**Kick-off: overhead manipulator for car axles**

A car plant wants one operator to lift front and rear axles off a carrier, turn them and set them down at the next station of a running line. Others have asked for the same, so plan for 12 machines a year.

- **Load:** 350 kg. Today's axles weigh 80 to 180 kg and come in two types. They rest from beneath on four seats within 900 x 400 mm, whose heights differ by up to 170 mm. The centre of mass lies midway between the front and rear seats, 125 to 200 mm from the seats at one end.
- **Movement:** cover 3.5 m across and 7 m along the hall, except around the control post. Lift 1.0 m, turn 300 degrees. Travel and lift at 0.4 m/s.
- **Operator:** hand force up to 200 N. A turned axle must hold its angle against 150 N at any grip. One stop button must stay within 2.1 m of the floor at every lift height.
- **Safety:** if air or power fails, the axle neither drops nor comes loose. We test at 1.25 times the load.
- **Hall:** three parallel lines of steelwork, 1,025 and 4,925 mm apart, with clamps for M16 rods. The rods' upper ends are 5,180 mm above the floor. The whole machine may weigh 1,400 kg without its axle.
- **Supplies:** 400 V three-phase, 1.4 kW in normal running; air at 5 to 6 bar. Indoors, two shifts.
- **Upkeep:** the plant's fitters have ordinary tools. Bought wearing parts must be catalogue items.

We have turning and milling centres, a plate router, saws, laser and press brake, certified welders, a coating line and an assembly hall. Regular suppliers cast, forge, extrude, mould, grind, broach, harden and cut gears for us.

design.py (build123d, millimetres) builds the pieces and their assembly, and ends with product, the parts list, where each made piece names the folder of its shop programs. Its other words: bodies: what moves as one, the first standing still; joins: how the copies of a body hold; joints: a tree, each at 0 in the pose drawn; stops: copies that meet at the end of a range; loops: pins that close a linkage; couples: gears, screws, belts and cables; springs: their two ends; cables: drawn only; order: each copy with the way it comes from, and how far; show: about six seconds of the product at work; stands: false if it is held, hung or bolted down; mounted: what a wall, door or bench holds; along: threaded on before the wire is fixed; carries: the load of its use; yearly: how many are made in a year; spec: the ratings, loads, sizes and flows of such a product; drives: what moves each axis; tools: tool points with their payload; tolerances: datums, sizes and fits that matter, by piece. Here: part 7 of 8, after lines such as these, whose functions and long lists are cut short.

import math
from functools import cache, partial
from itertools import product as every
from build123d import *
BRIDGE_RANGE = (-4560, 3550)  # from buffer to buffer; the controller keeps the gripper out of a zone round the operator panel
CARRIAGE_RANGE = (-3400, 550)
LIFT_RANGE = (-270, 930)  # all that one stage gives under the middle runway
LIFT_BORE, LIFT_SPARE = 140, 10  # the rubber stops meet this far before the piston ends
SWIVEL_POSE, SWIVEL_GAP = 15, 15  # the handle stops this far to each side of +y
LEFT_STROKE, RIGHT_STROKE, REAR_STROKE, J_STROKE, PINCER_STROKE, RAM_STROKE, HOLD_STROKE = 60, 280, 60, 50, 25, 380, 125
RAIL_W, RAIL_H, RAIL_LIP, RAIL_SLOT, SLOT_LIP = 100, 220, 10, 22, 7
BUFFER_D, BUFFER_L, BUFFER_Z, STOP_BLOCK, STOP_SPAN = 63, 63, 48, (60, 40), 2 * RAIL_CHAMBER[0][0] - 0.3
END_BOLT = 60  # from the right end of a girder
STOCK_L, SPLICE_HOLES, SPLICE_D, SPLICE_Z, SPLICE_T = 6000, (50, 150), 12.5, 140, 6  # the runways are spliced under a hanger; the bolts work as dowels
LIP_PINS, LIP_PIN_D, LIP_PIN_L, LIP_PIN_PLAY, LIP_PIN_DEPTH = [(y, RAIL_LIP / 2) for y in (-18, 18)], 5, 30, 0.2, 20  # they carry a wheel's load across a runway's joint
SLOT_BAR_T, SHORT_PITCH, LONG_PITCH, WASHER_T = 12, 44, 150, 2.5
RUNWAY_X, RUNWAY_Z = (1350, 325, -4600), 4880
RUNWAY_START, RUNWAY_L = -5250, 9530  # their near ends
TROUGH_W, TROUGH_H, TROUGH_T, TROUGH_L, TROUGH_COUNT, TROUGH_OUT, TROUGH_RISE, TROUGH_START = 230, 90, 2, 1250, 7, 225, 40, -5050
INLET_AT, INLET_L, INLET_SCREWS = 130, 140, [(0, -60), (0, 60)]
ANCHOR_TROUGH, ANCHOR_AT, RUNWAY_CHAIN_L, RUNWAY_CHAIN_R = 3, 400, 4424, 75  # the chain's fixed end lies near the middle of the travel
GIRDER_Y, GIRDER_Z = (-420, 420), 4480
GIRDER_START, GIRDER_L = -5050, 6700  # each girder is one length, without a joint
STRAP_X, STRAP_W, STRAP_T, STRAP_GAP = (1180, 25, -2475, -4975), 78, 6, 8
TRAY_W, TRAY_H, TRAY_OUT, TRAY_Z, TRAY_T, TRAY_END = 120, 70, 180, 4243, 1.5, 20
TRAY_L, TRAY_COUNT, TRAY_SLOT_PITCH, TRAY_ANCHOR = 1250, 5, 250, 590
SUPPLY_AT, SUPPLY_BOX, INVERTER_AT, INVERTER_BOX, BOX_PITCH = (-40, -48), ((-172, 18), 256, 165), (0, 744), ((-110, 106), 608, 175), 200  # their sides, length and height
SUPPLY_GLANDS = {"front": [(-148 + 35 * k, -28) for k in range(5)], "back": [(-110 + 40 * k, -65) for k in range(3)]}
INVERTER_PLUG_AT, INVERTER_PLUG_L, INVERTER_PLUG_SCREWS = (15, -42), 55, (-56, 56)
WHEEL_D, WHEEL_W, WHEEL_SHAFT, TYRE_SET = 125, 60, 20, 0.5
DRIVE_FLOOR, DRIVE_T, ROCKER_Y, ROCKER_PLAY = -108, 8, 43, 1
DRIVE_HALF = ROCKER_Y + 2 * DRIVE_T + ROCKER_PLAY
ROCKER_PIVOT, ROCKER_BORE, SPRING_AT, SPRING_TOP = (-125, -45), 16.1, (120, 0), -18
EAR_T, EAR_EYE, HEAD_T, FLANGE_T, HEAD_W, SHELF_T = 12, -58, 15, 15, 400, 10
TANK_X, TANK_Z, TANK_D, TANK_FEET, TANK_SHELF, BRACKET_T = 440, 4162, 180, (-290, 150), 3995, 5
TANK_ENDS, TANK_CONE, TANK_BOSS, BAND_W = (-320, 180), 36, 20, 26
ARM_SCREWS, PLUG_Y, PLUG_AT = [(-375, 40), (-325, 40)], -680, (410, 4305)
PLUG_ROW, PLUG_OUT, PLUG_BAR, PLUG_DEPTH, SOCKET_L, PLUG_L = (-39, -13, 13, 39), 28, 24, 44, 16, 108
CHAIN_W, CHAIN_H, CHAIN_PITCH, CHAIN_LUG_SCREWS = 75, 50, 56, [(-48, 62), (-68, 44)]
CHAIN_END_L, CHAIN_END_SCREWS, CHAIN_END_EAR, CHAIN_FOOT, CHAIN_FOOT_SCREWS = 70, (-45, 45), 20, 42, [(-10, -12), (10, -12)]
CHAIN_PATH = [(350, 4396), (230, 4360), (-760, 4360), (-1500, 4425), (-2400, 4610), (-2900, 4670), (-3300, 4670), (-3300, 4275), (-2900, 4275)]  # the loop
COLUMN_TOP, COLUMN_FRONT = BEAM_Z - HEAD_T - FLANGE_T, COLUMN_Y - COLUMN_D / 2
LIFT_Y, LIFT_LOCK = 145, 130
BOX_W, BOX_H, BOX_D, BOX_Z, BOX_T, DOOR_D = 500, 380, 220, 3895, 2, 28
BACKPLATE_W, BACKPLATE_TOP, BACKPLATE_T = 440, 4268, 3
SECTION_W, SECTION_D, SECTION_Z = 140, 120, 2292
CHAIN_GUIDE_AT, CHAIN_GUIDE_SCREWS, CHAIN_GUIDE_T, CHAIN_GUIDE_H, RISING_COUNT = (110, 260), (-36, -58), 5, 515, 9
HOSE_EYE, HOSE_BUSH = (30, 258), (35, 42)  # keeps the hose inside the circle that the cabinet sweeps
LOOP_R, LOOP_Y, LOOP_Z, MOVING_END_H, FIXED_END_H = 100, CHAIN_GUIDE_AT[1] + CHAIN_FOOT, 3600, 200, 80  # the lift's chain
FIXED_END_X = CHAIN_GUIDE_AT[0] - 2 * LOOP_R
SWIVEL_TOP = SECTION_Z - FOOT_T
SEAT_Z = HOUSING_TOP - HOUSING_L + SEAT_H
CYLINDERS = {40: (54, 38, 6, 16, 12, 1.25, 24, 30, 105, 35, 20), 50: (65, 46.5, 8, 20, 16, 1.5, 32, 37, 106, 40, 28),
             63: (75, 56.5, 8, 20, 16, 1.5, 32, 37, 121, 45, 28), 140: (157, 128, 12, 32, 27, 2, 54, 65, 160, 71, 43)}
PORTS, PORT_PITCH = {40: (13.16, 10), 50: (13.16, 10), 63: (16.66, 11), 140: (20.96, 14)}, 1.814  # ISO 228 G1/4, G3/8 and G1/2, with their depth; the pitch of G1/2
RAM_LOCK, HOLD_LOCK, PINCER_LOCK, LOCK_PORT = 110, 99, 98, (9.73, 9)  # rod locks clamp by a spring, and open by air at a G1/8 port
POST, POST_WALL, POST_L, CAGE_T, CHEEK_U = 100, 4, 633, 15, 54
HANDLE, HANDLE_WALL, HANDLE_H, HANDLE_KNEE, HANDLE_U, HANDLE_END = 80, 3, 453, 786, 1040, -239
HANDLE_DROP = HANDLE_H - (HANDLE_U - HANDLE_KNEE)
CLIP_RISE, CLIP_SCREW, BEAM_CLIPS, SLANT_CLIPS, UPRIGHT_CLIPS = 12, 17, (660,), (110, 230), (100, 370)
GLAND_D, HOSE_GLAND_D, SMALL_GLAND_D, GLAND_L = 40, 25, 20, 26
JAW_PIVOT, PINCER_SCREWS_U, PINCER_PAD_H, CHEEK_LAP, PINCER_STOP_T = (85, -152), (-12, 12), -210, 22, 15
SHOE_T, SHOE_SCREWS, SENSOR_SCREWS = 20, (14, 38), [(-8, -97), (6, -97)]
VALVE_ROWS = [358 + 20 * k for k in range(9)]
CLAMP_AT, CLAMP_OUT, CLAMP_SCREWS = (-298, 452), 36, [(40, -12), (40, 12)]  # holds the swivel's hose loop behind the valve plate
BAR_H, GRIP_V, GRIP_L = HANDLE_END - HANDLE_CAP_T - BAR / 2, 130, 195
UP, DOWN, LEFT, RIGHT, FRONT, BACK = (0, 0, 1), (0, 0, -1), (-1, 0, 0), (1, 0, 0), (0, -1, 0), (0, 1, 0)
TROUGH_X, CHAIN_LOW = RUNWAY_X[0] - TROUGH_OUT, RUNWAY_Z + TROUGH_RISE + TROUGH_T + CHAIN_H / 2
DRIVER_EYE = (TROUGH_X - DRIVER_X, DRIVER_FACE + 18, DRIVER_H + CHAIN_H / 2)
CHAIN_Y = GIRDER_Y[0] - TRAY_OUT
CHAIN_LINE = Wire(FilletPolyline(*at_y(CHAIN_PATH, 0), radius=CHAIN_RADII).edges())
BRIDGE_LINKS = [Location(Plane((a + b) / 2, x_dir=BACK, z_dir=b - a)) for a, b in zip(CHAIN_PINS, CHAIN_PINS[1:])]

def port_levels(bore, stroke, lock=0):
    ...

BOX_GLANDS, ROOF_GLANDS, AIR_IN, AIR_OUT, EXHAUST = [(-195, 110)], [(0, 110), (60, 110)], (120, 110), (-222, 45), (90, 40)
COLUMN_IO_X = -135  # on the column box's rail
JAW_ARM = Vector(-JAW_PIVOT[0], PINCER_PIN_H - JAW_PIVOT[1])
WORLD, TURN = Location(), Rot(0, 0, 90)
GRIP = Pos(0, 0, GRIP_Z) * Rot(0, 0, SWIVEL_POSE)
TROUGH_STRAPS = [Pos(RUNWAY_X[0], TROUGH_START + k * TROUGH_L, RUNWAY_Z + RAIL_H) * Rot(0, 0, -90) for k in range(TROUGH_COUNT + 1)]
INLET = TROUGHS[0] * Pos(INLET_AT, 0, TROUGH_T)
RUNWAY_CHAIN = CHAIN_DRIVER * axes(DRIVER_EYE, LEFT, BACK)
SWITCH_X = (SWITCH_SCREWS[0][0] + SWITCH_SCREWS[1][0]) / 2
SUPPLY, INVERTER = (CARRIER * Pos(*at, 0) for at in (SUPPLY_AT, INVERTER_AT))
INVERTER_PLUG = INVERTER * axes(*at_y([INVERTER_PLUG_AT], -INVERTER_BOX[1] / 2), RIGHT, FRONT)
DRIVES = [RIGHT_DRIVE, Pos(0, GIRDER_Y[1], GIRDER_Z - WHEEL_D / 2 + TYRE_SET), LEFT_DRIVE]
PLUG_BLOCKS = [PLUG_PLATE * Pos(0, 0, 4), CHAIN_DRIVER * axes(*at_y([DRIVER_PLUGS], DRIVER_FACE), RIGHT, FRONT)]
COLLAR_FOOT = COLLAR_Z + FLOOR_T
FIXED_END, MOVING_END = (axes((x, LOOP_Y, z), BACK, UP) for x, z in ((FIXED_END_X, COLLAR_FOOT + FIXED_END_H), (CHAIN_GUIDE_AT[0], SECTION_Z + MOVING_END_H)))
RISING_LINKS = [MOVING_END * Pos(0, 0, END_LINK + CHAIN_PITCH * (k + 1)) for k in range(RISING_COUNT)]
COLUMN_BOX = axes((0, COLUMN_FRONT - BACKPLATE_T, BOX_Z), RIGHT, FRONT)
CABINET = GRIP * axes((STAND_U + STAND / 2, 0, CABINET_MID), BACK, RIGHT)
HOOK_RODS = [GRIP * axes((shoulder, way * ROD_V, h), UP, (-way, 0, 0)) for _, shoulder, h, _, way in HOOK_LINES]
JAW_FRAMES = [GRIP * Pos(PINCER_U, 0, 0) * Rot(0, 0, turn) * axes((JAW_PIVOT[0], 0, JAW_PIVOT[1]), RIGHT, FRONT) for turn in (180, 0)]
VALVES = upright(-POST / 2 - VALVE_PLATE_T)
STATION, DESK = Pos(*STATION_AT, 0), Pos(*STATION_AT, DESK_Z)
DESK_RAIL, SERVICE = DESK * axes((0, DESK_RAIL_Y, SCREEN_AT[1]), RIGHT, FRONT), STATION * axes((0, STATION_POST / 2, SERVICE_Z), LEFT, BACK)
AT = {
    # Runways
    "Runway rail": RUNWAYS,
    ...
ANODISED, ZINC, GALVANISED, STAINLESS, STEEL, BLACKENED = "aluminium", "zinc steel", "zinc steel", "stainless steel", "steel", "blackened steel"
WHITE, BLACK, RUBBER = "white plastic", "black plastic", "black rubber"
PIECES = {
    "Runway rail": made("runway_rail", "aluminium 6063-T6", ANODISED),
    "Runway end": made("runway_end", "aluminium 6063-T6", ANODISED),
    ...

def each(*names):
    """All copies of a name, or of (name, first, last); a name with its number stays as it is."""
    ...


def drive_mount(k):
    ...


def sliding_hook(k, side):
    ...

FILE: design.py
# its name, the axis that it drives, and the rail that its wheel runs on
TRAVELS = [("bridge", "bridge", "Runway rail-1"), ("carriage", "carriage", "Bridge girder-2"), ("far", "bridge", "Runway rail-3")]
RUNWAY_BARS, GIRDER_BARS = ("Short slot bar", 1, 22), ("Short slot bar", 23, 29)
INNER_LINKS, OUTER_LINKS = len(BRIDGE_LINKS[1::2]), len(BRIDGE_LINKS[2::2])
BRIDGE_CHAIN = each("Chain head", ("Inner link", 1, INNER_LINKS), ("Outer link", 1, OUTER_LINKS))
RISING_CHAIN = each("Chain bracket", ("Inner link", INNER_LINKS + 1, len(AT["Inner link"])), ("Outer link", OUTER_LINKS + 1, len(AT["Outer link"])))

BODIES = {
    "frame": each("Runway rail", "Runway end", "Fishplate", "Splice bolt", "Splice nut", "Lip pin", "Runway hanger", "Levelling rod", "Levelling nut", RUNWAY_BARS, "Joint bar", "Joint washer",
        "Hanger screw, thread lock", ("Rail cap", 1, 6), ("Cap screw", 1, 12), ("Stop block", 1, 6), ("Rail buffer", 1, 6), ("Buffer bolt", 1, 6), ("Buffer nut", 1, 6), ("Travel cam", 1, 2),
        ("Cam screw, thread lock", 1, 4), "Trough strap", ("Strap screw, thread lock", 1, 16), "Chain trough", "Trough screw", "Mains inlet", "Inlet screw", "Chain anchor-1", ("Anchor screw", 1, 2),
        "Emergency stop-2", "Station foot", "Station post", "Station head", "Service plate", "Filter regulator", ("Air unit screw", 9, 10), "Operator panel", "Operator door", "Door lock-3", "Touch screen", "Desk screw", ("Push button", 1, 8),
        "Main switch", "Panel rail", ("DIN screw", 7, 8), "Power supply", "Circuit breaker", "Safety relay", "Panel terminals"),
    "bridge": each(GIRDER_BARS, ("Rail cap", 7, 10), ("Cap screw", 13, 20), ("Stop block", 7, 10), ("Rail buffer", 7, 10),
        ("Buffer bolt", 7, 12), ("Buffer nut", 7, 12), ("Travel cam", 3, 4), ("Cam screw, thread lock", 5, 8), ("Strap screw, thread lock", 17, 26), "Bridge trolley", ("Floating trolley", 1, 4),
        "Trolley hat", "Hat bolt, thread lock", "Bridge girder", "Long slot bar", "End carriage", "Hat packer", "End tie", "Hat screw", "Tray strap", "Chain driver", "Runway chain",
        "Driver screw", "Chain tray", "Tray splice", "Tray screw, thread lock", "Chain anchor-2", ("Anchor screw", 3, 4), "Lip plate", "Box carrier", "Carrier screw", "Supply box", "Inverter box",
        "Hanging screw", "Box bracket", "Stay bolt", "Stay screw", "Inverter plug", "Inverter plug screw", "Vessel holder", "Holder screw", "Air vessel", "Vessel screw",
        "Plug block-2", ("Plug screw", 3, 4), "Driver plug", *drive_mount(1), *drive_mount(3), "Travel switch-1", ("Switch screw", 1, 2)),
    "carriage": each(*drive_mount(2), "Travel switch-2", ("Switch screw", 3, 4), "Carriage trolley", ("Floating trolley", 5, 6),
        "Left side beam", "Right side beam", "Cross beam", "Carriage ear", "Head plate", "Drive shelf", "Beam sleeve", "Carriage bolt", "Beam plug", "Tank bracket",
        "Beam rivet nut", "Bracket screw", "Air reservoir", "Tank band", "Tank screw", "Chain arm", "Arm screw", "Plug plate", "Plate screw", "Plug block-1", ("Plug screw", 1, 2),
        "Line plug", *BRIDGE_CHAIN, "Chain screw", "Junction box", "Line filter", "Junction rivet nut", "Junction screw", "Outer column", "Column flange", "Column gusset", "Column bar",
        "Head bolt, thread lock", "Left collar side", "Right collar side", "Collar front", "Collar band", "Collar back", "Collar floor", "Collar screw", "Floor screw", "Bar screw", "Grease hatch",
        "Upper lid", "Lower lid", "Lid screw", "Hatch screw", ("Grease nipple", 2, 5), "Lift block", "Adjuster plate", "Block screw", "Jack screw", "Jack nut",
        "Box backplate", "Lift cylinder", "Burst valve", "Silencer", "Lift screw", "Chain spacer", "Lift chain", "Spacer screw", "Column box",
        "Column door", "Box panel", "Column rivet nut", "Box screw", "Door lock-1", "Conduit gland-1", "Conduit nut-1", ("Cable gland", 1, 2), ("Gland nut", 1, 2), "Hose gland", "Hose gland nut",
        "Exhaust silencer", "DIN rail-1", ("DIN screw", 1, 2), "Column terminals", "Column IO", "Balance regulator", "Check valve", ("Air unit screw", 1, 4)),
    **{f"{name} rocker": each(f"Drive rocker-{k}", f"Gearmotor-{k}", ("Motor screw", 4 * k - 3, 4 * k)) for k, (name, _, _) in enumerate(TRAVELS, 1)},
    **{f"{name} wheel": each(f"Gearmotor shaft-{k}", f"Drive wheel-{k}", f"Wheel washer-{k}", f"Wheel screw, thread lock-{k}") for k, (name, _, _) in enumerate(TRAVELS, 1)},
    "slide": each("Lift rod", "Sliding section", "Lift rail", "Lift rail screw", "Short strip", "Long strip", "Strip screw", "Stop plate", "Foot plate", "Section screw",
        "Top bumper", "Foot bumper", "Rod coupling", "Lift rod nut", "Coupling screw", "Chain guide", "Guide screw", *RISING_CHAIN, "Chain bracket screw", "Hose bush", "Swivel housing", "Housing bolt", "Shaft seal",
        "Bearing cup", "Grease nipple-1", "Housing flange", "Housing screw, thread lock", ("Tool dowel", 2, 3), "Stop tongue", "Tongue screw", "Swivel buffer", "Brake hub", "Brake spindle"),
    "gripper": each("Door lock-2", ("Conduit gland", 2, 3), ("Conduit nut", 2, 3), "Cable gland-3", ("Gland nut", 3, 4), "Blind plug", ("DIN rail", 2, 3), ("DIN screw", 3, 6),
        ("Air unit screw", 5, 8), "Bearing cone", "Swivel shaft", "Tool flange", "Tool dowel-1", "Locknut", "Stop pin",
        "Swivel brake", "Brake screw", "Tool washer", "Tool screw", "Base plate", "Gripper post", "Cage floor", "Cage cheek", "Cage flange", "Main web", "Front web", "Frame rib", "Arm plate",
        "Rear arm plate", "Arm brace", "Slotted leg", "Leg tie", "Arm deck", "Pincer shelf", "Pincer rib", "Handle beam", "Handle slant", "Handle upright", "Tower rib", "Tower plate", "Tower foot",
        "Inner prop", "Middle prop", "Outer prop", "Centre post", "Post flag", "Stand stub", "Stand rail", "Stand upright", "Stand strut", "Stand plug",
        "Handle cap", "Handle bar", "Handle screw", "Pod bracket", "Prop tab", "Tab pad", "Tab screw", "Prop block", "Hose plate", "Hose plate screw", "Short shoe", "Long shoe", "Centre pad", "Shoe rivet nut", "Shoe screw, thread lock",
        "Leg pad", "Ram bush", "Leg screw", "Bush screw", "Ram plate", "Ram cylinder", "Ram screw", "Ram plate screw", "Hose mast", "Mast screw", "Hold-down spacer",
        "Hold-down cylinder", "Hold-down screw", "Left hook rail", "Right hook rail", "Rear hook rail", "J hook rail", "Hook rail screw", "Left cylinder", "Right cylinder", "Rear cylinder",
        "Cylinder foot", "Cylinder screw", "Foot screw", ("Pin clip", 4, 5), "Guided cylinder", "Guided screw", "Pincer cylinder", "Shelf screw", "Pincer head", "Pincer screw",
        "Pincer cheek", "Cheek screw", "Vee screw", "Pincer pad", "Pincer stop", "Pincer stop screw", "Jaw pin", "Short spacer", "Long spacer", "Valve plate", "Post rivet nut", "Valve plate screw",
        "Valve terminal", "Terminal screw", "Clamp regulator", "Valve cover", "Cover screw", "Conduit clamp", "Clamp screw", "IO module", "Bus plug", "Outlet box", "Outlet cap", "IO screw", "Cabinet", "Cabinet door", "Cabinet panel",
        "Cabinet rivet nut", "Cabinet screw", "Socket strip", "Socket screw", "Safety controller", "Remote IO", "Fuse module", "Cabinet terminals", "Cable clip",
        "Clip rivet nut", "Clip screw", "Operating grip", "Control pod", "Pod screw", "Lift knob", "Stick bracket", "Button box", "Push button-9", "Joystick base", "Travel grip", "Stick screw",
        "Emergency stop-1", "Emergency stop-3"),
    "ram": each("Ram rod", "Rod nut-1", "Ram", "Ram pad", "Ram pad screw"),
    "hold-down": each("Rod nut-2", "Hold-down rod", "Hold-down pad"),
    "pincer rod": each("Rod nut-3", "Pincer rod", "Pincer clevis", "Pincer pin", "Pincer clip"),
    "left hook": each(*sliding_hook(1, "Left"), "Long lug"),
    "right hook": each(*sliding_hook(2, "Right"), "Short lug-1"),
    "rear hook": each(*sliding_hook(3, "Rear"), "Short lug-2", "Hook cheek", "Part sensor", "Sensor screw"),
    "J hook": each(("Pad screw, thread lock", 7, 8), "Guided yoke", "J hook", "J slider", "Hook block-7", ("Slider screw", 25, 28), "J screw", "J pad"),
    "left jaw": each("Pincer jaw-1"),
    "right jaw": each("Pincer jaw-2"),
}


def point(frame, *at):
    return [round(v, 3) for v in (frame * Pos(*at)).position]


def way_in(frame, way):
    return [round(v, 6) for v in (Location((0, 0, 0), frame.orientation) * Pos(way)).position]


def place_of(copy):
    name, _, number = copy.rpartition("-")
    return AT[name][int(number) - 1]


def first(*names):
    return {"put": each(*names)}


def put(way, travel, *names):
    return {"put": each(*names), "from": list(way), "travel": travel}


def axially(*names, travel=None):
    """Screws, plugs and pins come along their own z: one step for each kind and direction."""
    steps = []
    for name in names:
        ways = {}
        for copy in each(name):
            ways.setdefault(tuple(way_in(place_of(copy), UP)), []).append(copy)
        size = PIECES[copy.rpartition("-")[0]].get("bought", "").rpartition("x")[2]
        steps += [put(way, travel or int(size) + 10, *copies) for way, copies in ways.items()]
    return steps


def around(path, *names):
    return {"put": each(*names), "path": [list(leg) for leg in path]}


def aside(name, way, travel, *steps):
    return [{"group": name, "steps": list(steps)}, put(way, travel, "@" + name)]


U_PLUS, U_MINUS, V_PLUS, V_MINUS = (way_in(GRIP, way) for way in (RIGHT, LEFT, BACK, FRONT))


def drive_steps(k, name):
    out, inward, behind = (way_in(DRIVES[k - 1], way) for way in (BACK, FRONT, LEFT))
    return [*aside(name, out, 260, first(f"Gearmotor-{k}", f"Gearmotor shaft-{k}"), put(inward, 120, f"Drive rocker-{k}"), *axially(("Motor screw", 4 * k - 3, 4 * k)),
                   put(inward, 100, f"Drive wheel-{k}"), put(inward, 20, f"Wheel washer-{k}"), *axially(f"Wheel screw, thread lock-{k}"), put(DOWN, 100, f"Drive base-{k}"),
                   put(inward, 140, f"Rocker pin-{k}"), put(behind, 30, f"Rocker clip-{k}"), put(inward, 80, f"Drive spring-{k}")),
            *axially(("Base screw, thread lock", 4 * k - 3, 4 * k), f"Spring bolt-{k}"), put(UP, 25, f"Spring nut-{k}")]


def hook_steps(k, side, *welded):
    hook, cylinder = f"{side} hook-1", f"{side} cylinder-1"
    ahead, behind = (way_in(HOOK_RODS[k - 1], way) for way in (DOWN, UP))
    way = [(0, 0, -215), Vector(U_MINUS) * 100, (0, 0, -130)] if side == "Left" else [(0, 0, -330)]  # the long lug comes in through the open end of its slot
    return [{"group": f"{side} hook", "steps": [first(f"Hook slider-{k}"), put(DOWN, 30, hook), *welded]}, around(way, f"@{side} hook"), *axially(("Slider screw", 8 * k - 7, 8 * k)),
            put(V_MINUS, 40, f"{side} pad-1"), *axially(("Pad screw, thread lock", 2 * k - 1, 2 * k)),
            *aside(f"{side} cylinder", UP, 90, first(cylinder, f"{side} rod-1"), put(ahead, 400, f"Cylinder foot-{2 * k - 1}"), put(behind, 20, f"Cylinder foot-{2 * k}"),
                   *axially(("Cylinder screw", 8 * k - 7, 8 * k)), put(ahead, 40, f"Clevis nut-{k}"), put(ahead, 40, f"Hook clevis-{k}")),
            *axially(("Foot screw", 4 * k - 3, 4 * k)), *axially(f"Clevis pin-{k}", travel=40), put(DOWN, 20, f"Pin clip-{k}")]


def rail_end_steps(first_copy, last_copy, near, far, travel):
    stops = [aside(f"end stop {k}", near if k % 2 else far, travel, first(f"Stop block-{k}"), *axially(f"Rail buffer-{k}", travel=20)) for k in range(first_copy, last_copy + 1)]
    return [*[step for stop in stops for step in stop],
            *axially(("Buffer bolt", first_copy, last_copy)), *axially(("Buffer nut", first_copy, last_copy), travel=30)]


CRANE = [
    first("Levelling rod"), put(DOWN, 70, ("Levelling nut", 1, 30)), put(DOWN, 60, "Runway hanger"), put(DOWN, 45, ("Levelling nut", 31, 60)),
    *aside("runways", DOWN, 150, first("Runway rail"), put(BACK, 30, "Lip pin"), put(BACK, 50, "Runway end"),
           *axially("Fishplate", travel=20), *axially("Splice bolt"), *axially("Splice nut", travel=40), put(FRONT, RUNWAY_L, RUNWAY_BARS, "Joint bar")),
    put(UP, 20, "Joint washer"), *axially("Hanger screw, thread lock"),
    put(FRONT, STOCK_L, "Bridge trolley", ("Floating trolley", 1, 4)), *rail_end_steps(1, 6, FRONT, BACK, 300), *axially(("Rail cap", 1, 6), travel=30), *axially(("Cap screw", 1, 12)),
    put(LEFT, 150, "Trough strap", ("Travel cam", 1, 2)), *axially(("Strap screw, thread lock", 1, 16), ("Cam screw, thread lock", 1, 4)), *[put(LEFT, 300, copy) for copy in each("Chain trough")],
    *axially("Trough screw"), put(UP, 100, "Mains inlet", "Chain anchor-1"), *axially("Inlet screw", ("Anchor screw", 1, 2)),
    put(DOWN, 100, "Trolley hat"), *axially("Hat bolt, thread lock"),
    *aside("bridge", DOWN, 300, first("Bridge girder"), put(RIGHT, GIRDER_L, "Long slot bar", GIRDER_BARS),
           put(RIGHT, 2300, "Carriage trolley", ("Floating trolley", 5, 6)),
           *rail_end_steps(7, 10, LEFT, RIGHT, 1300), put(RIGHT, 500, "Lip plate"), *axially(("Buffer bolt", 11, 12)), *axially(("Buffer nut", 11, 12), travel=30),
           *axially(("Rail cap", 7, 10), travel=30), *axially(("Cap screw", 13, 20)), put(FRONT, 150, ("Travel cam", 3, 4)), *axially(("Cam screw, thread lock", 5, 8)), put(UP, 30, "End carriage", "Hat packer", "End tie")),
    *axially("Hat screw"), put(FRONT, 60, "Vessel holder"), *axially("Holder screw"), around([(0, 0, 25), (0, -200, 0)], "Air vessel"), *axially("Vessel screw"),
    *aside("boxes", DOWN, 100, first("Box carrier"), put(DOWN, 50, "Supply box", "Inverter box"), *axially("Hanging screw")), *axially("Carrier screw"),
    put(DOWN, 40, "Box bracket"), *axially("Stay bolt", "Stay screw"), put(FRONT, 30, "Inverter plug"), *axially("Inverter plug screw"),
    *drive_steps(1, "bridge drive"), *drive_steps(3, "far drive"), put(LEFT, 30, "Travel switch-1"), *axially(("Switch screw", 1, 2)),
]

CARRIAGE = [
    *aside("carriage", DOWN, 200, first("Cross beam"), put(LEFT, 50, "Left side beam"), put(RIGHT, 50, "Right side beam"), put(DOWN, 50, "Head plate", "Carriage ear"), put(DOWN, 50, "Drive shelf"),
           put(FRONT, 80, "Beam sleeve-1", "Beam sleeve-3"), put(BACK, 80, "Beam sleeve-2", "Beam sleeve-4"), *axially("Beam plug", "Beam rivet nut", "Junction rivet nut", travel=30)),
    *axially("Carriage bolt"), *drive_steps(2, "carriage drive"), put(FRONT, 30, "Travel switch-2"), *axially(("Switch screw", 3, 4)),
    {"group": "column", "steps": [first("Outer column"), put(DOWN, 50, "Column bar"), put(UP, 50, "Column flange"), put(DOWN, 50, "Column gusset"), put(FRONT, 30, "Column rivet nut")]},
    *aside("lift", DOWN, 650, first("Sliding section"), *axially("Lift rail", travel=60), *axially("Lift rail screw"), put(FRONT, 20, "Short strip", "Long strip"), *axially("Strip screw"),
           put(UP, 700, "Lift block"), put(LEFT, 60, "Left collar side"), put(RIGHT, 60, "Right collar side"), *axially("Adjuster plate", travel=20), *axially("Block screw"),
           *axially("Jack nut", travel=20), *axially("Jack screw"),
           put(FRONT, 40, "Collar front", "Collar band"), put(BACK, 40, "Collar back"), *axially("Collar screw"), put(FRONT, 20, "Grease hatch", "Upper lid", "Lower lid"), *axially("Hatch screw", "Lid screw"),
           *axially(("Grease nipple", 2, 5), travel=20),
           put(DOWN, 1050, "Collar floor"), *axially("Floor screw"), put(UP, 1200, "@column"), *axially("Bar screw"), put(UP, 2200, "Lift cylinder", "Lift rod"), *axially("Lift screw"),
           put(DOWN, 120, "Foot plate"), *axially(("Section screw", 1, 4)), put(UP, 20, "Foot bumper", "Hose bush"), put(DOWN, 80, "Rod coupling"), *axially("Coupling screw"), put(DOWN, 40, "Lift rod nut"),
           *aside("stop", UP, 500, first("Stop plate"), put(DOWN, 20, "Top bumper")), *axially(("Section screw", 5, 8))),
    *axially("Head bolt, thread lock"), put(BACK, 70, "Burst valve", "Silencer"), put(BACK, 80, "Chain guide"), *axially("Guide screw"),
    put(BACK, 30, "Chain spacer"), put(BACK, 30, "Lift chain"), put(BACK, 80, *RISING_CHAIN), *axially("Spacer screw", "Chain bracket screw"),
    put(FRONT, 60, "Junction box"), *axially(("Junction screw", 1, 2)), put(FRONT, 60, "Line filter"), *axially(("Junction screw", 3, 4)),
    put(DOWN, 60, "Tank bracket"), *axially("Bracket screw"), put(RIGHT, 60, "Chain arm"), *axially("Arm screw"), 
    *aside("reservoir", RIGHT, 250, first("Air reservoir"), put(FRONT, 120, "Tank band-1"), put(BACK, 120, "Tank band-2")), *axially("Tank screw"),
    put(FRONT, 30, "Plug plate"), *axially("Plate screw"), put(FRONT, 30, "Plug block-1"), *axially(("Plug screw", 1, 2)),
    put(DOWN, 40, "Box backplate"), put(FRONT, 100, "Column box"), put(FRONT, 230, "Box panel"), *axially("Box screw"),
    put(DOWN, 20, "Conduit gland-1"), put(UP, 15, "Conduit nut-1"), put(UP, 20, ("Cable gland", 1, 2), "Hose gland-1"), put(DOWN, 15, ("Gland nut", 1, 2), "Hose gland nut-1"),
    put(DOWN, 25, "Hose gland-2", "Exhaust silencer"), put(UP, 25, ("Hose gland nut", 2, 3)),
    put(FRONT, 250, "DIN rail-1", "Balance regulator", "Check valve"), *axially(("DIN screw", 1, 2), ("Air unit screw", 1, 4)), put(FRONT, 250, "Column terminals", "Column IO"),
    put(FRONT, 60, "Column door"), put(FRONT, 30, "Door lock-1"),
    put(FRONT, 150, "Tray strap", "Chain driver"), around([(0, 0, 35), (0, -150, 0)], ("Strap screw, thread lock", 17, 24)), *axially(("Strap screw, thread lock", 25, 26)),
    put(UP, 30, "Runway chain"), *axially("Driver screw"),
    put(FRONT, 30, "Plug block-2"), *axially(("Plug screw", 3, 4)), *axially("Line plug", "Driver plug", travel=20),
    *[put(UP, 100, copy) for copy in each("Chain tray")], put(DOWN, 20, "Tray splice"), *axially("Tray screw, thread lock"), put(UP, 100, "Chain anchor-2"), *axially(("Anchor screw", 3, 4)),
    put(UP, 150, *BRIDGE_CHAIN), *axially("Chain screw"),
]

# On the bench, on top of the gripper. The lower cone is pressed on by its own ring, the cups go in from their own ends, and the seal is pushed home with a split sleeve
SWIVEL_STEPS = [
    put(V_PLUS, 150, "Swivel brake", "Brake hub"), *axially("Brake screw"),
    *aside("shaft", UP, 60, first("Swivel shaft"), put(UP, 260, "Tool flange"), put(UP, 40, "Tool dowel-1"), put(UP, 20, "Stop pin"), put(UP, 150, "Shaft seal"), put(UP, 150, "Bearing cone-1")),
    put(UP, 20, "Tool washer"), *axially("Tool screw"), *aside("housing", UP, 170, first("Swivel housing"), put(DOWN, 50, "Bearing cup-1"), put(UP, 70, "Bearing cup-2"), *axially("Grease nipple-1", travel=20)),
    put(UP, 70, "Bearing cone-2"), put(UP, 50, "Locknut"), put(BACK, 30, "Stop tongue"), *axially("Tongue screw", travel=50), put(UP, 330, "Brake spindle"),
    *aside("flange", UP, 40, first("Housing flange"), put(UP, 40, ("Tool dowel", 2, 3)), put(DOWN, 20, "Swivel buffer")), *axially("Housing screw, thread lock"),
]

GRIPPER = [
    first("Base plate"), put(UP, 50, "Gripper post"), put(V_MINUS, 30, "Main web-1"), put(V_PLUS, 30, "Main web-2"), put(UP, 50, "Front web"), put(U_MINUS, 50, "Frame rib"),
    put(U_PLUS, 50, "Tower rib"), put(V_MINUS, 30, "Arm plate"), put(V_PLUS, 30, "Rear arm plate"), put(UP, 50, "Arm brace"),
    put(UP, 160, "Pincer rib"), put(UP, 50, "Pincer shelf"), put(U_MINUS, 100, "Slotted leg"), put(U_MINUS, 50, "Leg tie"), put(UP, 60, "Arm deck"),
    put(U_PLUS, 50, "Handle beam"), put(U_PLUS, 50, "Handle slant"), put(DOWN, 50, "Handle upright"), put(U_PLUS, 350, "Tower plate"), put(DOWN, 50, "Tower foot"),
    put(DOWN, 50, "Inner prop", "Middle prop", "Outer prop", "Centre post"), put(V_PLUS, 30, "Post flag", "Prop tab"), put(UP, 50, "Stand stub"), put(UP, 50, "Stand rail-1"), put(UP, 50, "Stand upright"),
    put(UP, 50, "Stand rail-2"), put(V_MINUS, 80, "Stand strut"), put(UP, 50, "Cage floor"), put(UP, 50, "Cage cheek"), put(UP, 50, "Cage flange"), put(DOWN, 30, "Handle cap"), put(V_MINUS, 30, "Pod bracket"),
    # welded and coated; now the fittings
    *axially("Stand plug", "Shoe rivet nut", "Post rivet nut", "Cabinet rivet nut", "Clip rivet nut", travel=20),
    put(DOWN, 60, "Leg pad", "Ram bush"), *axially("Leg screw", "Bush screw"),
    *axially("Short shoe", "Long shoe", "Centre pad", "Tab pad", "Prop block", "Hose plate", travel=40), *axially("Shoe screw, thread lock", "Tab screw", "Hose plate screw"),
    put(DOWN, 50, "IO module", "Outlet box"), *axially("IO screw"), *axially("Bus plug", "Outlet cap", travel=20), put(UP, 30, "Hose mast"), *axially("Mast screw"),
    *aside("pincer", DOWN, 120, first("Pincer cylinder", "Pincer rod"), put(DOWN, 120, "Pincer head"), *axially("Pincer screw"), put(DOWN, 50, "Rod nut-3"), put(DOWN, 50, "Pincer clevis"),
           put(DOWN, 60, "Pincer jaw-1"), put(DOWN, 60, "Pincer jaw-2"), *axially("Pincer pin", travel=50), put(U_MINUS, 30, "Pincer clip"), *axially("Pincer cheek", travel=30), put(DOWN, 60, "Pincer pad"),
           put(V_MINUS, 30, "Pincer stop"), *axially("Cheek screw", "Vee screw", "Pincer stop screw"),
           put(DOWN, 60, "Short spacer", "Long spacer"), *axially("Jaw pin", travel=100), put(U_MINUS, 20, ("Pin clip", 4, 5))),
    *axially("Shelf screw"),
    put(DOWN, 50, "Left hook rail", "Right hook rail", "Rear hook rail", "J hook rail"), *axially("Hook rail screw"), put(U_MINUS, 200, ("Hook block", 1, 2)),
    around([Vector(U_PLUS) * 180, Vector(V_MINUS) * 300], ("Hook block", 3, 4)), put(U_PLUS, 230, ("Hook block", 5, 7)),
    *hook_steps(1, "Left", put(UP, 30, "Long lug")), *hook_steps(2, "Right", put(UP, 30, "Short lug-1")), *hook_steps(3, "Rear", put(UP, 30, "Short lug-2"), put(V_PLUS, 30, "Hook cheek")),
    put(V_MINUS, 30, "Part sensor"), *axially("Sensor screw"),
    *aside("ram cylinder", UP, 560, first("Ram cylinder", "Ram rod"), put(DOWN, 90, "Ram plate"), *axially("Ram screw"), put(DOWN, 50, "Rod nut-1"), put(DOWN, 50, "Ram")), *axially("Ram plate screw"),
    put(DOWN, 30, "Ram pad"), *axially("Ram pad screw"),
    put(DOWN, 50, "Hold-down spacer"), put(DOWN, 50, "Hold-down cylinder", "Hold-down rod"), around([(0, 0, 145), Vector(U_PLUS) * 250], "Hold-down screw"), put(DOWN, 50, "Rod nut-2"), put(DOWN, 50, "Hold-down pad"),
    put(DOWN, 50, "Guided cylinder", "Guided yoke"), *axially("Guided screw"), *aside("J hook", U_PLUS, 160, first("J hook"), put(V_PLUS, 30, "J slider")),
    *axially(("Slider screw", 25, 28)), *axially("J screw", travel=70), put(V_MINUS, 40, "J pad"), *axially(("Pad screw, thread lock", 7, 8)),
    put(V_MINUS, 40, "Valve plate"), *axially("Valve plate screw"), put(V_MINUS, 40, "Valve terminal", "Clamp regulator"), *axially("Terminal screw", ("Air unit screw", 5, 8)),
    put(V_PLUS, 30, "Conduit clamp"), *axially("Clamp screw"), put(V_MINUS, 150, "Valve cover"), *axially("Cover screw"),
    put(U_PLUS, 60, "Cabinet"), put(U_PLUS, 280, "Cabinet panel"), *axially("Cabinet screw"),
    put(V_MINUS, 20, ("Conduit gland", 2, 3), "Blind plug"), put(V_PLUS, 15, ("Conduit nut", 2, 3), "Gland nut-4"), put(DOWN, 20, "Cable gland-3"), put(UP, 15, "Gland nut-3"), put(U_PLUS, 280, ("DIN rail", 2, 3)), *axially(("DIN screw", 3, 6)),
    put(U_PLUS, 280, "Safety controller", "Remote IO", "Fuse module", "Cabinet terminals"), put(U_PLUS, 60, "Cabinet door"), put(U_PLUS, 30, "Door lock-2"),
    put(DOWN, 40, "Handle bar"), *axially("Handle screw"), put(V_PLUS, 30, "Control pod"), *axially("Pod screw"), *axially("Lift knob", "Emergency stop-1", travel=20), put(V_PLUS, GRIP_L + 10, "Operating grip-2"),
    *aside("controls", V_MINUS, GRIP_L + 20, first("Stick bracket"), put(V_MINUS, 30, "Operating grip-1", "Button box"), put(V_MINUS, 30, "Joystick base", "Travel grip"), *axially("Stick screw"),
           *axially("Push button-9", "Emergency stop-3", travel=20)),
    put(U_MINUS, 30, "Socket strip"), *axially("Socket screw"), put(V_MINUS, 20, "Cable clip"), *axially("Clip screw"),
]

ORDER = [
    *CRANE, *CARRIAGE, *aside("gripper", DOWN, 60, *GRIPPER, *SWIVEL_STEPS), *axially("Housing bolt"),
    put(UP, 30, "Station foot"), put(UP, 30, "Station post"), put(UP, 30, "Station head"), put(BACK, 30, "Service plate"), put(BACK, 30, "Filter regulator"), *axially(("Air unit screw", 9, 10)),
    put(UP, 50, "Operator panel"), *axially("Desk screw"), put(FRONT, 250, "Panel rail"), *axially(("DIN screw", 7, 8)), put(FRONT, 250, "Power supply", "Circuit breaker", "Safety relay", "Panel terminals"),
    put(RIGHT, 20, "Main switch"), put(FRONT, 60, "Operator door"), put(FRONT, 30, "Door lock-3"), put(FRONT, 60, "Touch screen"), put(FRONT, 20, ("Push button", 1, 8), "Emergency stop-2"),
]


def joined(how, name, *others):
    return [[a, b, how] for a in each(name) for b in each(*others)]


def paired(how, names, others):
    return [[a, b, how] for a, b in zip(each(*names), each(*others))]


ARM_PLATES = ["Arm plate", "Rear arm plate"]
# All welds are MAG fillets, made in jigs before the threads are cut and the coat goes on. The tool flange is welded on its upper side only.
# Every screw or bolt with thread lock in its name goes in with it.
JOINS = [
    *joined("weld", "Cross beam", "Left side beam", "Right side beam", "Head plate"), *joined("weld", "Left side beam", ("Carriage ear", 1, 2), ("Beam sleeve", 1, 2)),
    *joined("weld", "Right side beam", ("Carriage ear", 3, 4), ("Beam sleeve", 3, 4)),
    *joined("weld", "Head plate", "Drive shelf"), *joined("weld", "Outer column", "Column flange", "Column bar", "Column gusset"), *joined("weld", "Column flange", "Column gusset"),
    *joined("weld", "Swivel shaft", "Tool flange"), *joined("weld", "Station post", "Station foot", "Station head", "Service plate"),
    *joined("weld", "Base plate", "Gripper post", "Main web", "Front web", "Frame rib", *ARM_PLATES, "Centre post"), *joined("weld", "Main web", "Gripper post", "Frame rib", "Tower rib"),
    *joined("weld", "Frame rib", "Front web", *ARM_PLATES), *joined("weld", "Pincer rib", *ARM_PLATES), *joined("weld", "Arm deck", *ARM_PLATES), *joined("weld", "Pincer shelf", "Pincer rib"),
    *paired("weld", ARM_PLATES, ["Slotted leg"]), *joined("weld", "Slotted leg", "Leg tie", "Arm deck"),
    *joined("weld", "Gripper post", "Handle beam", "Stand strut", "Cage floor"), *joined("weld", "Handle slant", "Handle beam", "Handle upright"), *joined("weld", "Handle upright", "Handle cap", "Pod bracket"),
    *joined("weld", "Tower plate", "Handle beam", "Tower rib", "Tower foot"), *joined("weld", "Tower foot", "Inner prop", "Middle prop", "Outer prop"), *joined("weld", "Centre post", "Post flag"),
    *joined("weld", "Inner prop", "Prop tab"),
    *joined("weld", "Stand stub", "Handle beam", "Stand rail-1"), *joined("weld", "Stand upright", "Stand rail", "Stand strut"), *joined("weld", "Cage cheek", "Cage floor", "Cage flange"),
    *joined("weld", "Frame rib", "Arm brace"), *paired("weld", ["Arm brace"], ["Main web-2", "Main web-1"]),
    *joined("weld", "Hook slider-1", "Long lug", "Left hook"), *joined("weld", "Hook slider-2", "Short lug-1", "Right hook"),
    *joined("weld", "Hook slider-3", "Short lug-2", "Rear hook"), *joined("weld", "Rear hook", "Hook cheek"), *joined("weld", "J hook", "J slider"),
    *paired("press", ["Beam plug"], 2 * ["Left side beam", "Right side beam"]), *paired("press", ["Stand plug"], 2 * ["Stand rail"]),
    *joined("press", "Swivel housing", "Shaft seal", "Bearing cup"), *joined("press", "Swivel shaft", "Bearing cone-1"), *joined("press", "Tool flange", "Tool dowel-1"),
    *joined("press", "Housing flange", ("Tool dowel", 2, 3)), *joined("press", "Foot plate", "Hose bush"),
    *paired("press", ["Lip pin"], [rail for rail in each("Runway rail") for _ in LIP_PINS]),
    # a rivet nut is upset behind its wall
    *joined("stake", "Beam rivet nut", "Right side beam"), *joined("stake", "Junction rivet nut", "Cross beam-1"), *joined("stake", "Column rivet nut", "Outer column"),
    *paired("stake", ["Shoe rivet nut"], [name for name in ("Inner prop", "Middle prop", "Outer prop", "Centre post", "Middle prop", "Outer prop") for _ in SHOE_SCREWS]),
    *joined("stake", "Post rivet nut", "Gripper post"), *paired("stake", ["Cabinet rivet nut"], 2 * ["Stand rail"]),
    *paired("stake", ["Clip rivet nut"], ["Handle beam", *2 * ["Handle slant"], *2 * ["Handle upright"]]),
    *joined("snap", "Panel rail", "Power supply", "Circuit breaker", "Safety relay", "Panel terminals"),
    *joined("snap", "DIN rail-1", "Column terminals", "Column IO"), *joined("snap", "DIN rail-2", "Safety controller", "Remote IO"), *joined("snap", "DIN rail-3", "Fuse module", "Cabinet terminals"),
    *joined("clamp", "Air reservoir", "Tank band"), *joined("clamp", "Handle bar", "Operating grip"), *joined("snap", "Operator door", "Touch screen"),
]


def slide(name, on, moves, at, axis, travel):
    return {"name": name, "type": "slide", "on": on, "moves": moves, "at": at, "axis": list(axis), "range": list(travel)}


def hinge(name, on, at, axis, **more):
    return {"name": name, "type": "hinge", "on": on, "moves": name, "at": at, "axis": list(axis), **more}


def ends(joint, travel, low, high):
    return [{"joint": joint, "at": at, "between": between} for at, between in zip(travel, (low, high))]


SWIVEL_RANGE = (-270 + SWIVEL_GAP - SWIVEL_POSE, 90 - SWIVEL_GAP - SWIVEL_POSE)  # the hose loop is slackest at -115, and wraps 155 degrees one way and 175 the other
JAW_TURN = math.degrees(math.atan2(JAW_ARM.Y + PINCER_STROKE, JAW_PIVOT[0]) - math.atan2(JAW_ARM.Y, JAW_PIVOT[0]))
WHEEL_TURN = {on: way * math.degrees(1 / (WHEEL_D / 2 - TYRE_SET)) for on, way in (("bridge", -1), ("carriage", 1))}  # degrees for each mm of travel
# joint and body, cylinder, rod, the way it works, stroke, force at 5 bar, speed
AIR_AXES = [("left hook", "Left cylinder-1", "Left rod-1", U_PLUS, LEFT_STROKE, 620, 100), ("right hook", "Right cylinder-1", "Right rod-1", U_MINUS, RIGHT_STROKE, 520, 250),
            ("rear hook", "Rear cylinder-1", "Rear rod-1", U_MINUS, REAR_STROKE, 620, 100),
            ("J hook", "Guided cylinder-1", "Guided yoke-1", U_MINUS, J_STROKE, 300, 100), ("pincer rod", "Pincer cylinder-1", "Pincer rod-1", UP, PINCER_STROKE, 1400, 50),
            ("ram", "Ram cylinder-1", "Ram rod-1", DOWN, RAM_STROKE, 1400, 200), ("hold-down", "Hold-down cylinder-1", "Hold-down rod-1", DOWN, HOLD_STROKE, 820, 100)]

JOINTS = [
    slide("bridge", "frame", "bridge", [RUNWAY_X[0], 0, RUNWAY_Z], BACK, BRIDGE_RANGE),
    slide("carriage", "bridge", "carriage", [0, 0, GIRDER_Z], RIGHT, CARRIAGE_RANGE),
    slide("lift", "carriage", "slide", [0, 0, COLLAR_FOOT], UP, LIFT_RANGE),
    hinge("gripper", "slide", [0, 0, SEAT_Z], UP, range=list(SWIVEL_RANGE), holds_by=["Brake hub-1", "Swivel brake-1"]) | {"name": "swivel"},
    *[slide(name, "gripper", name, point(place_of(rod), 0, 0, 0), way, (0, stroke)) for name, _, rod, way, stroke, _, _ in AIR_AXES],
    *[hinge(name, "gripper", point(at, 0, 0, 0), way_in(at, DOWN), range=[0, JAW_TURN]) for name, at in zip(("left jaw", "right jaw"), JAW_FRAMES)],
    *[hinge(f"{name} rocker", on, point(at, ROCKER_PIVOT[0], ROCKER_Y, ROCKER_PIVOT[1]), way_in(at, BACK), range=[0, 2]) for (name, on, _), at in zip(TRAVELS, DRIVES)],
    *[hinge(f"{name} wheel", f"{name} rocker", point(at, 0, 0, 0), way_in(at, BACK)) for (name, _, _), at in zip(TRAVELS, DRIVES)],
]


def via(body, frame, *stations):
    """Points of a cable in a frame: (x, y, z), or (x, y, z, way)."""
    return [(body, Vector(point(frame, *s[:3])), Vector(way_in(frame, s[3])) if s[3:] else None) for s in stations]


def shifted(run, *step):
    return [(body, at + Vector(step), way) for body, at, way in run]


def cable(d, finish, *runs):
    stations = [station for run in runs for station in run]
    ways = [(at - stations[k - 1][1]).normalized() + (stations[k + 1][1] - at).normalized() if way is None else way for k, (_, at, way) in enumerate(stations)]
    return {"d": d, "finish": finish, "through": [[body, [round(v, 1) for v in at], [round(v, 3) for v in way.normalized()]] for (body, at, _), way in zip(stations, ways)]}


on_bridge, on_carriage, on_slide = (partial(via, body, WORLD) for body in ("bridge", "carriage", "slide"))
on_gripper, in_box, in_cabinet = partial(via, "gripper", GRIP), partial(via, "carriage", COLUMN_BOX), partial(via, "gripper", CABINET)
in_desk, on_desk_rail = partial(via, "frame", DESK), partial(via, "frame", DESK_RAIL)
GREEN, BLUE, GREY, EARTH = "#2f8a55 plastic", "#1d2c52 plastic", "grey plastic", "#9bbf2a plastic"
HOSE = 16  # 12 inside, from the inlet to the lift cylinder

# Along the runway, and down to the bridge's boxes
ANCHOR_Y, DRIVER_Y = TROUGH_START + ANCHOR_TROUGH * TROUGH_L + ANCHOR_AT + CHAIN_END_L, GIRDER_Y[0] + DRIVER_EYE[1] + CHAIN_END_L
BEND_Y = (RUNWAY_CHAIN_L - math.pi * RUNWAY_CHAIN_R + ANCHOR_Y + DRIVER_Y) / 2
RUNWAY_LINKS = via("frame", WORLD, (TROUGH_X, ANCHOR_Y, CHAIN_LOW, BACK)) + on_bridge(
    (TROUGH_X, BEND_Y, CHAIN_LOW, BACK), (TROUGH_X, BEND_Y + RUNWAY_CHAIN_R, CHAIN_LOW + RUNWAY_CHAIN_R, UP), (TROUGH_X, BEND_Y, CHAIN_LOW + 2 * RUNWAY_CHAIN_R, FRONT),
    (TROUGH_X, BEND_Y - 800, CHAIN_LOW + CHAIN_H + 2, FRONT), (TROUGH_X, DRIVER_Y + 500, CHAIN_LOW + CHAIN_H + 2, FRONT)) + via("bridge", RUNWAY_CHAIN, (0, 0, CHAIN_END_L, DOWN))
RUNWAY_RUN = via("frame", WORLD, (TROUGH_X, TROUGH_START + INLET_AT + INLET_L / 2, CHAIN_LOW, BACK)) + RUNWAY_LINKS + via("bridge", RUNWAY_CHAIN, (0, 0, -10, DOWN))
DROP = on_bridge((925, -540, 4628), (1000, -550, 4578), (1110, -560, 4520), (1200, -560, 4470))
# Along the bridge to the plugs
TRAY_END_X = STRAP_X[1] - TRAY_L + TRAY_ANCHOR - CHAIN_END_L

TRAY_RUN = on_bridge((950, CHAIN_Y, 4275, LEFT), (TRAY_END_X, CHAIN_Y, 4275, LEFT)) + on_carriage((CHAIN_PATH[-1][0], CHAIN_Y, CHAIN_PATH[-1][1], LEFT))
CHAIN_RUN = via("carriage", Pos(0, CHAIN_Y, 0), *[(*(CHAIN_LINE @ at), -(CHAIN_LINE % at)) for at in (0.95, 0.915, 0.88, 0.845, 0.81, 0.75, 0.69, 0.55, 0.41, 0.35, 0.29, 0.07, 0.035, 0)])
BUNDLE = on_carriage((391, -715, 4130), (363, -672, 4072), (296, -560, 4108), (229, -480, 4119), (146, -385, 4134))
# From the column box over the lift chain and round the swivel to the cabinet
BOX_OUTLET = (BOX_GLANDS[0][0], 25 - BOX_H / 2, BOX_GLANDS[0][1], FRONT)
GLAND_Y, LOCK_Z, LIFT_BACK = COLUMN_FRONT - BACKPLATE_T - BOX_OUTLET[2], COLLAR_FOOT + LIFT_LOCK / 2, LIFT_Y + CYLINDERS[LIFT_BORE][0] / 2
CONDUIT = on_carriage((BOX_OUTLET[0], GLAND_Y, BOX_Z - BOX_H / 2 - GLAND_L, DOWN), (-190, -205, 3450), (-182, -60, 3270), (-172, 130, 3175), (-110, 235, 3210)) + via("carriage", FIXED_END, (0, 0, -10, UP))
# the loop rises by half the lift, and stays 85 under the column's flange
LIFT_LINKS = via("carriage", FIXED_END, (0, 0, CHAIN_END_L, UP)) + on_carriage(
    (FIXED_END_X, LOOP_Y, LOOP_Z, UP), (FIXED_END_X + LOOP_R, LOOP_Y, LOOP_Z + LOOP_R, RIGHT), (CHAIN_GUIDE_AT[0], LOOP_Y, LOOP_Z, DOWN)) + via("slide", RISING_LINKS[-1], (0, 0, CHAIN_PITCH / 2, DOWN))
LIFT_CHAIN = LIFT_LINKS + via("slide", MOVING_END, (0, 0, -10, DOWN)) + on_slide((70, 285, 2395), (*HOSE_EYE, SECTION_Z + 20, DOWN))
# About 950 of hose hang free from the bush in the foot plate to the clamp; wrapped round the neck at the end of the swivel's range they need 800
CLAMP_V = CLAMP_OUT - POST / 2
SWIVEL_LOOP = on_slide((*HOSE_EYE, SWIVEL_TOP - 15, DOWN)) + on_gripper(
    (45, 290, 862), (-60, 365, 795), (-195, 355, 765), (-262, 170, 630), (CLAMP_AT[0], CLAMP_V, CLAMP_AT[1] + 20, DOWN), (CLAMP_AT[0], CLAMP_V, CLAMP_AT[1] - 40, DOWN))
UPPER_HOSE = on_gripper((-235, -35, 265), (-110, -125, 248), (0, -225, 275), (50, -245, 380), (45, -240, 530), (110, -260, 655), (268, -370, 695), (385, -440, 732), (460, -326, 747, BACK))
LOWER_HOSE = on_gripper((450, -326, 657, FRONT), (440, -420, 570), (340, -330, 460), (290, -290, 375), (215, -230, 280), (110, -150, 232), (55, -95, 343, UP))


def socket(k, block=0):
    """The k-th line ends on top of a plug block: the carriage's, or the chain driver's."""
    return via(("carriage", "bridge")[block], PLUG_BLOCKS[block], (PLUG_ROW[k], PLUG_BAR / 2 + SOCKET_L, PLUG_OUT, FRONT))


def plug(k, block=0):
    return via(("carriage", "bridge")[block], PLUG_BLOCKS[block], (PLUG_ROW[k], -PLUG_BAR / 2 - PLUG_L, PLUG_OUT, FRONT))


def along_runway(k):
    """The k-th of the four lines from the mains inlet to its socket."""
    lane = (21, 7, -5, -19)[k]
    return shifted(RUNWAY_RUN, lane, 0, 0) + shifted(on_bridge((1070, -545, 5062), (965, -540, 5055)), -lane / 2, -lane, lane / 2) + socket(k, 1)


def down_to_boxes(k):
    return plug(k, 1) + shifted(DROP, 0, (14, 0, -12, -2)[k], (-8, -14, -4, 6)[k])


def through_chain(k):
    """The k-th of the four lines from the tray to its socket."""
    lane = (-22, -9, 3, 18)[k]
    return shifted(TRAY_RUN + CHAIN_RUN, 0, lane, 0) + on_carriage((398 + 14 * k, CHAIN_Y - 30 + lane, 4408), (392 + 15 * k, PLUG_Y - 10, 4392)) + socket(k)


def ports(name, bore, stroke, lock=0):
    """The two air ports, the switch slot and the lock's port of a cylinder, each with the way to it."""
    half, (front, rear) = CYLINDERS[bore][0] / 2, port_levels(bore, stroke, lock)
    seats = [(front, 8, PORTS[bore][1]), (rear, -8, PORTS[bore][1]), ((front + rear) / 2, 0, 1), *[(lock / 2, 8, LOCK_PORT[1])] * bool(lock)]
    return [via("gripper", AT[name][0], (0, half + 45, z + lean), (0, half - depth, z, FRONT)) for z, lean, depth in seats]


def valve_lines(row, trunk, targets, lock_valve=None):
    """Two hoses and the switches' lead from a row of the valve terminal, and a rod lock's hose from (row, u)."""
    sources = [(row, -82, 124, 8), (row, -30, 124, 8), (row, 48, 105, 5), *([(*lock_valve, 124, 6)] if lock_valve else [])]
    return [cable(d, BLACK, via("gripper", VALVES, (u, VALVE_ROWS[at], z, UP), (u - 4, VALVE_ROWS[at] - 15, 160)), shifted(on_gripper(*trunk), 0, 0, 9 * k - 9), target)
            for k, ((at, u, z, d), target) in enumerate(zip(sources, targets))]


def sling(body, frame, *stations):
    return cable(5, STEEL, via(body, frame, *stations, stations[0]))


def supply_gland(side, k, way):
    x, z = SUPPLY_GLANDS[side][k]
    return via("bridge", SUPPLY, (x, (SUPPLY_BOX[1] / 2 + 20) * (1 if side == "back" else -1), z, way))


def inverter_lead(k, way):
    """One of the seven leads of the inverter's plug; UP leaves it."""
    return via("bridge", INVERTER_PLUG, (12 * k - 36, 16 * (k % 2) - 8, INVERTER_PLUG_L, way))


TO_TOWER = [(20, -225, 290), (150, -120, 240), (430, -95, 165)]
SLING_BIGHT, SLING_RETURN = [(45, 55, -55), (190, 10, -105), (250, 0, -180), (190, -15, -245)], {-1: [(EAR_EYE - 25, 0, -225)], 1: [(40, -32, -235), (EAR_EYE + 15, -14, -222)]}
ARCH = [(520, -80, 150), (618, -80, 219), (725, -80, 124)]
CLIP_V, SLANT = -HANDLE / 2 - CLIP_RISE, (1, 0, -1)
TO_HANDLE = [(535, -120, 494, DOWN), (575, -85, 448), (660, CLIP_V, HANDLE_H, RIGHT), (HANDLE_KNEE - 30, CLIP_V, HANDLE_H, RIGHT), (HANDLE_KNEE + 25, CLIP_V, HANDLE_H - 25, SLANT),
             (HANDLE_U - 25, CLIP_V, HANDLE_DROP + 25, SLANT), (HANDLE_U, CLIP_V, HANDLE_DROP - 30, DOWN), (HANDLE_U, CLIP_V, -185, DOWN), (1085, -55, -232), (1160, -35, -215)]
RAM_PORTS = ports("Ram cylinder", 63, RAM_STROKE, RAM_LOCK)
RAM_ARCHES = [on_gripper((-190, 297, 400, UP), (-186, 297, 560, UP), (-205, 297, 690), (-275, 297, 735, LEFT), (-360, 300, 715, LEFT)),
              on_gripper((-237, 297, 380, UP), (-228, 297, 545, UP), (-283, 297, 606, LEFT), (-360, 300, 555, (-1, 0, -0.5)))]
UNDER_COVER = [(-62, -218, 330), (-110, -200, 262)]

# Electrics and air
#   400 V 3~ 16 A: hall > main switch (for padlocks, 1.6 m above the floor) > breaker with residual current trip > power supply, and > mains inlet > runway chain > supply box (two safety contactors)
#     > inverter, 3 x 1.2 A (peak 2.4 A). Beyond the supply box only the motor cables carry 400 V; the column box and the gripper have 24 V only.
#   Earth: a core of each 400 V cable and of the control cable, to the boxes and motors, and to a stud in the column box and one in its door. Bonding leads go to the panel's rail, trough, runway, tray and both girders.
#   24 V 10 A: power supply > panel terminals > safety relay, touch screen 2 A, and > control cable 2 x 4 + 10 x 0.75 > both chains > fuses of the column terminals > column I/O 0.2 A, balance regulator 1 A, three pilot valves,
#     and > lift chain > fuse module 4 x 3 A in the cabinet > safety controller 1.5 A, remote I/O, valve terminal 1 A, input module.
#   Stops: the three stop buttons lie in series, in two channels of the control cable, and open the safety relay. Its outputs return by that cable, and drop the contactors, the inverter's torque (two channels)
#     and the pilot air, so that every brake and rod lock shuts.
#   Field bus: safety controller > swivel hose and lift chain > column I/O > supply box > inverter, and on to the touch screen. It carries the travel grip's two axes to the inverter as set speeds.
#     By the column terminals, the column I/O sets the balance regulator, reads its pressure and the lift's encoder, and switches the three pilot valves, whose supply comes from the safety relay.
#   Travel motors, each with its brake and encoder: one inverter channel, by one hybrid cable 4 x 1.5 + 8 x 0.5; the carriage's passes the chain, its plug and the junction box. The bridge's two run in step.
#     The bridge's travel switch goes to the inverter, the carriage's by the junction box. The edge of a cam, 520 before the buffer, sets the encoder's count and slows the axis to 100 mm/s; it stops 470 further on.
#   Air: hall > filter with its shut-off on the post, which vents both vessels > inlet > vessel > reservoir > line filter > column box.
#   Lift: balance regulator > check valve > burst valve > rod side of the cylinder; its far side breathes through a throttle, and its encoder goes to the column terminals. The last 100 at each end run at 100 mm/s.
#     The regulator exhausts outside the box. Rod lock and swivel brake each release by a pilot valve of their own. Weight and 350 kg take 4.3 bar; at that load 6 bar lift at full speed.
#   Gripper cylinders: two clamp regulators with non-return valves > one 5/2 valve each, which keeps its state without power; their switches go to the terminal's inputs. The part sensor goes to the input module.
#     Each closed hook is latched by its cylinder's end-position lock, which only air on the opening side lifts. Pincer, hold-down and ram have rod locks, each opened by its own 3/2 valve.
#     So the axle stays gripped without air or power. The lift rises only with all four hooks closed, and they open only when its pressure shows that the load is set down.
#     The hold-down's cone enters the axle and locks before the ram comes down, at the lower of the two pressures.
#   Grips, button box, travel grip and lift knob are wired through the pod to the safety controller.
CABLES = [
    cable(CHAIN_H, BLACK, RUNWAY_LINKS),
    *[cable(d, finish, along_runway(k)) for k, (d, finish) in enumerate(((14, BLACK), (12, BLACK), (9, GREEN), (HOSE, BLUE)))],
    *[cable(d, finish, down_to_boxes(k), on_bridge((1240 + 16 * k, -525, 4420), (1238 + 22 * k, -380, 4425)), supply_gland("front", k + 2, BACK)) for k, (d, finish) in enumerate(((14, BLACK), (12, BLACK), (9, GREEN)))],
    cable(HOSE, BLUE, down_to_boxes(3), on_bridge((1310, -575, 4425), (1385, -566, 4422), (1414, -560, 4471, UP))),
    # mains, 24 V with safe torque off, and the bus
    *[cable(d, finish, supply_gland("back", k, BACK), on_bridge((1265 + 26 * k, 240, 4405)), inverter_lead(k, DOWN)) for k, (d, finish) in enumerate(((14, BLACK), (9, BLACK), (9, GREEN)))],
    cable(12, BLACK, inverter_lead(6, UP), on_bridge((1375, 280, 4432), (1290, 225, 4435), (1258, 215, 4510), (1290, 235, 4640), (1345, 255, 4735), (1480, 255, 4765), (1605, 195, 4825), (1550, 140, 4857, LEFT))),
    cable(12, BLACK, inverter_lead(4, UP), on_bridge((1368, 150, 4440), (1365, -250, 4440), (1300, -480, 4385), (1130, CHAIN_Y + 46, 4330),
          *[(x, CHAIN_Y + 48, z, LEFT) for x, z in ((900, 4252), (-450, 4252), (-660, 4303), (-870, 4252), (-4200, 4252))],
          (-4335, CHAIN_Y + 48, 4330), (-4390, -535, 4450, UP), (-4385, -500, 4725), (-4360, -300, 4770), (-4310, 60, 4840), (-4400, 140, 4857, LEFT))),
    cable(5, BLACK, via("bridge", DRIVES[0], (SWITCH_X, -DRIVE_HALF - 16, -12, DOWN)), on_bridge((1215, 150, 4735), (1235, 185, 4620), (1265, 215, 4470), (1345, 290, 4445)), inverter_lead(5, DOWN)),
    cable(5, BLACK, via("carriage", DRIVES[1], (SWITCH_X, -DRIVE_HALF - 16, -12, DOWN)), on_carriage((-150, 342, 4376), (-195, 338, 4395), (-205, 260, 4412), (-190, -230, 4412), (-160, -310, 4388), (-112, -315, 4380, RIGHT))),
    cable(12, BLACK, inverter_lead(3, UP), on_bridge((1348, 150, 4440), (1346, -250, 4440), (1285, -490, 4395), (1150, CHAIN_Y - 21, 4340)), through_chain(0)),
    cable(12, BLACK, supply_gland("front", 0, FRONT), on_bridge((1105, -400, 4410), (1070, -545, 4350)), through_chain(1)),  # the control cable
    cable(9, GREEN, supply_gland("front", 1, FRONT), on_bridge((1122, -400, 4410), (1088, -540, 4345)), through_chain(2)),
    cable(HOSE, BLUE, on_bridge((1426, -560, 4471, DOWN), (1385, -580, 4370), (1200, CHAIN_Y + 21, 4285)), through_chain(3)),
    # bonding leads, with toothed lugs under screw heads
    cable(5, EARTH, via("frame", INLET, (0, 90, 40, BACK), (-60, 104, 30), (TRAY_END - INLET_AT - 5, 70, 20), (TRAY_END - INLET_AT, 25, 3, DOWN))),
    cable(5, EARTH, via("frame", INLET, (30, -90, 40, FRONT), (20, -104, 90), (-80, -125, 125), (-105, -160, 205)), via("frame", TROUGH_STRAPS[0], (-SHORT_PITCH / 2, 0, STRAP_T + 12, DOWN))),
    cable(5, EARTH, on_bridge((1140, -150, 4340, LEFT), (1090, -300, 4340), (1100, -520, 4335), (STRAP_X[0] - TRAY_END, CHAIN_Y + 25, TRAY_Z + 5, DOWN))),
    *[cable(5, EARTH, on_bridge((1328, y / 8, 4400, RIGHT), (1375, 0.7 * y, 4425), (1450, y - side * 58, 4470), (1560, y - side * 80, 4520), (GIRDER_START + GIRDER_L - END_BOLT, y - side * (RAIL_W / 2 + 22), GIRDER_Z + BUFFER_Z, (0, side, 0)))) for y, side in zip(GIRDER_Y, (-1, 1))],
    cable(CHAIN_H, BLACK, TRAY_RUN[-2:]),  # the chain's lower run
    cable(12, BLACK, plug(0), shifted(BUNDLE, -6, -6, 0), on_carriage((85, -318, 4160), (70, -295, 4218, UP))),
    cable(12, BLACK, on_carriage((-112, -285, 4380, LEFT), (-200, -225, 4412), (-300, 100, 4410), (-320, 420, 4410), (-310, 640, 4430), (-220, 715, 4455), (-145, 680, 4457), (-140, 620, 4457, FRONT))),
    cable(12, BLACK, plug(1), shifted(BUNDLE, 0, 4, 7), on_carriage((45, -275, 4168), (0, GLAND_Y, 4113, DOWN)), in_box((0, 178, 110, FRONT), (0, 115, 56, DOWN))),
    cable(9, GREEN, plug(2), shifted(BUNDLE, 7, 4, -5), on_carriage((90, -275, 4160), (60, GLAND_Y, 4113, DOWN)), in_box((60, 178, 110, FRONT), (10, 125, 130, LEFT), (-85, 125, 130, LEFT), (COLUMN_IO_X, 125, 78, DOWN))),
    cable(32, BLACK, via("carriage", WORLD, (391, -715, 4130, (-0.3, 0.3, -1))), BUNDLE[1:-1], on_carriage((146, -385, 4134, (-0.65, 0.75, 0.1)))),  # their sleeve
    cable(HOSE, BLUE, plug(3), on_carriage((448, -680, 4115), (444, -560, 4125), (TANK_X, TANK_ENDS[0] - TANK_CONE - TANK_BOSS, TANK_Z, BACK))),
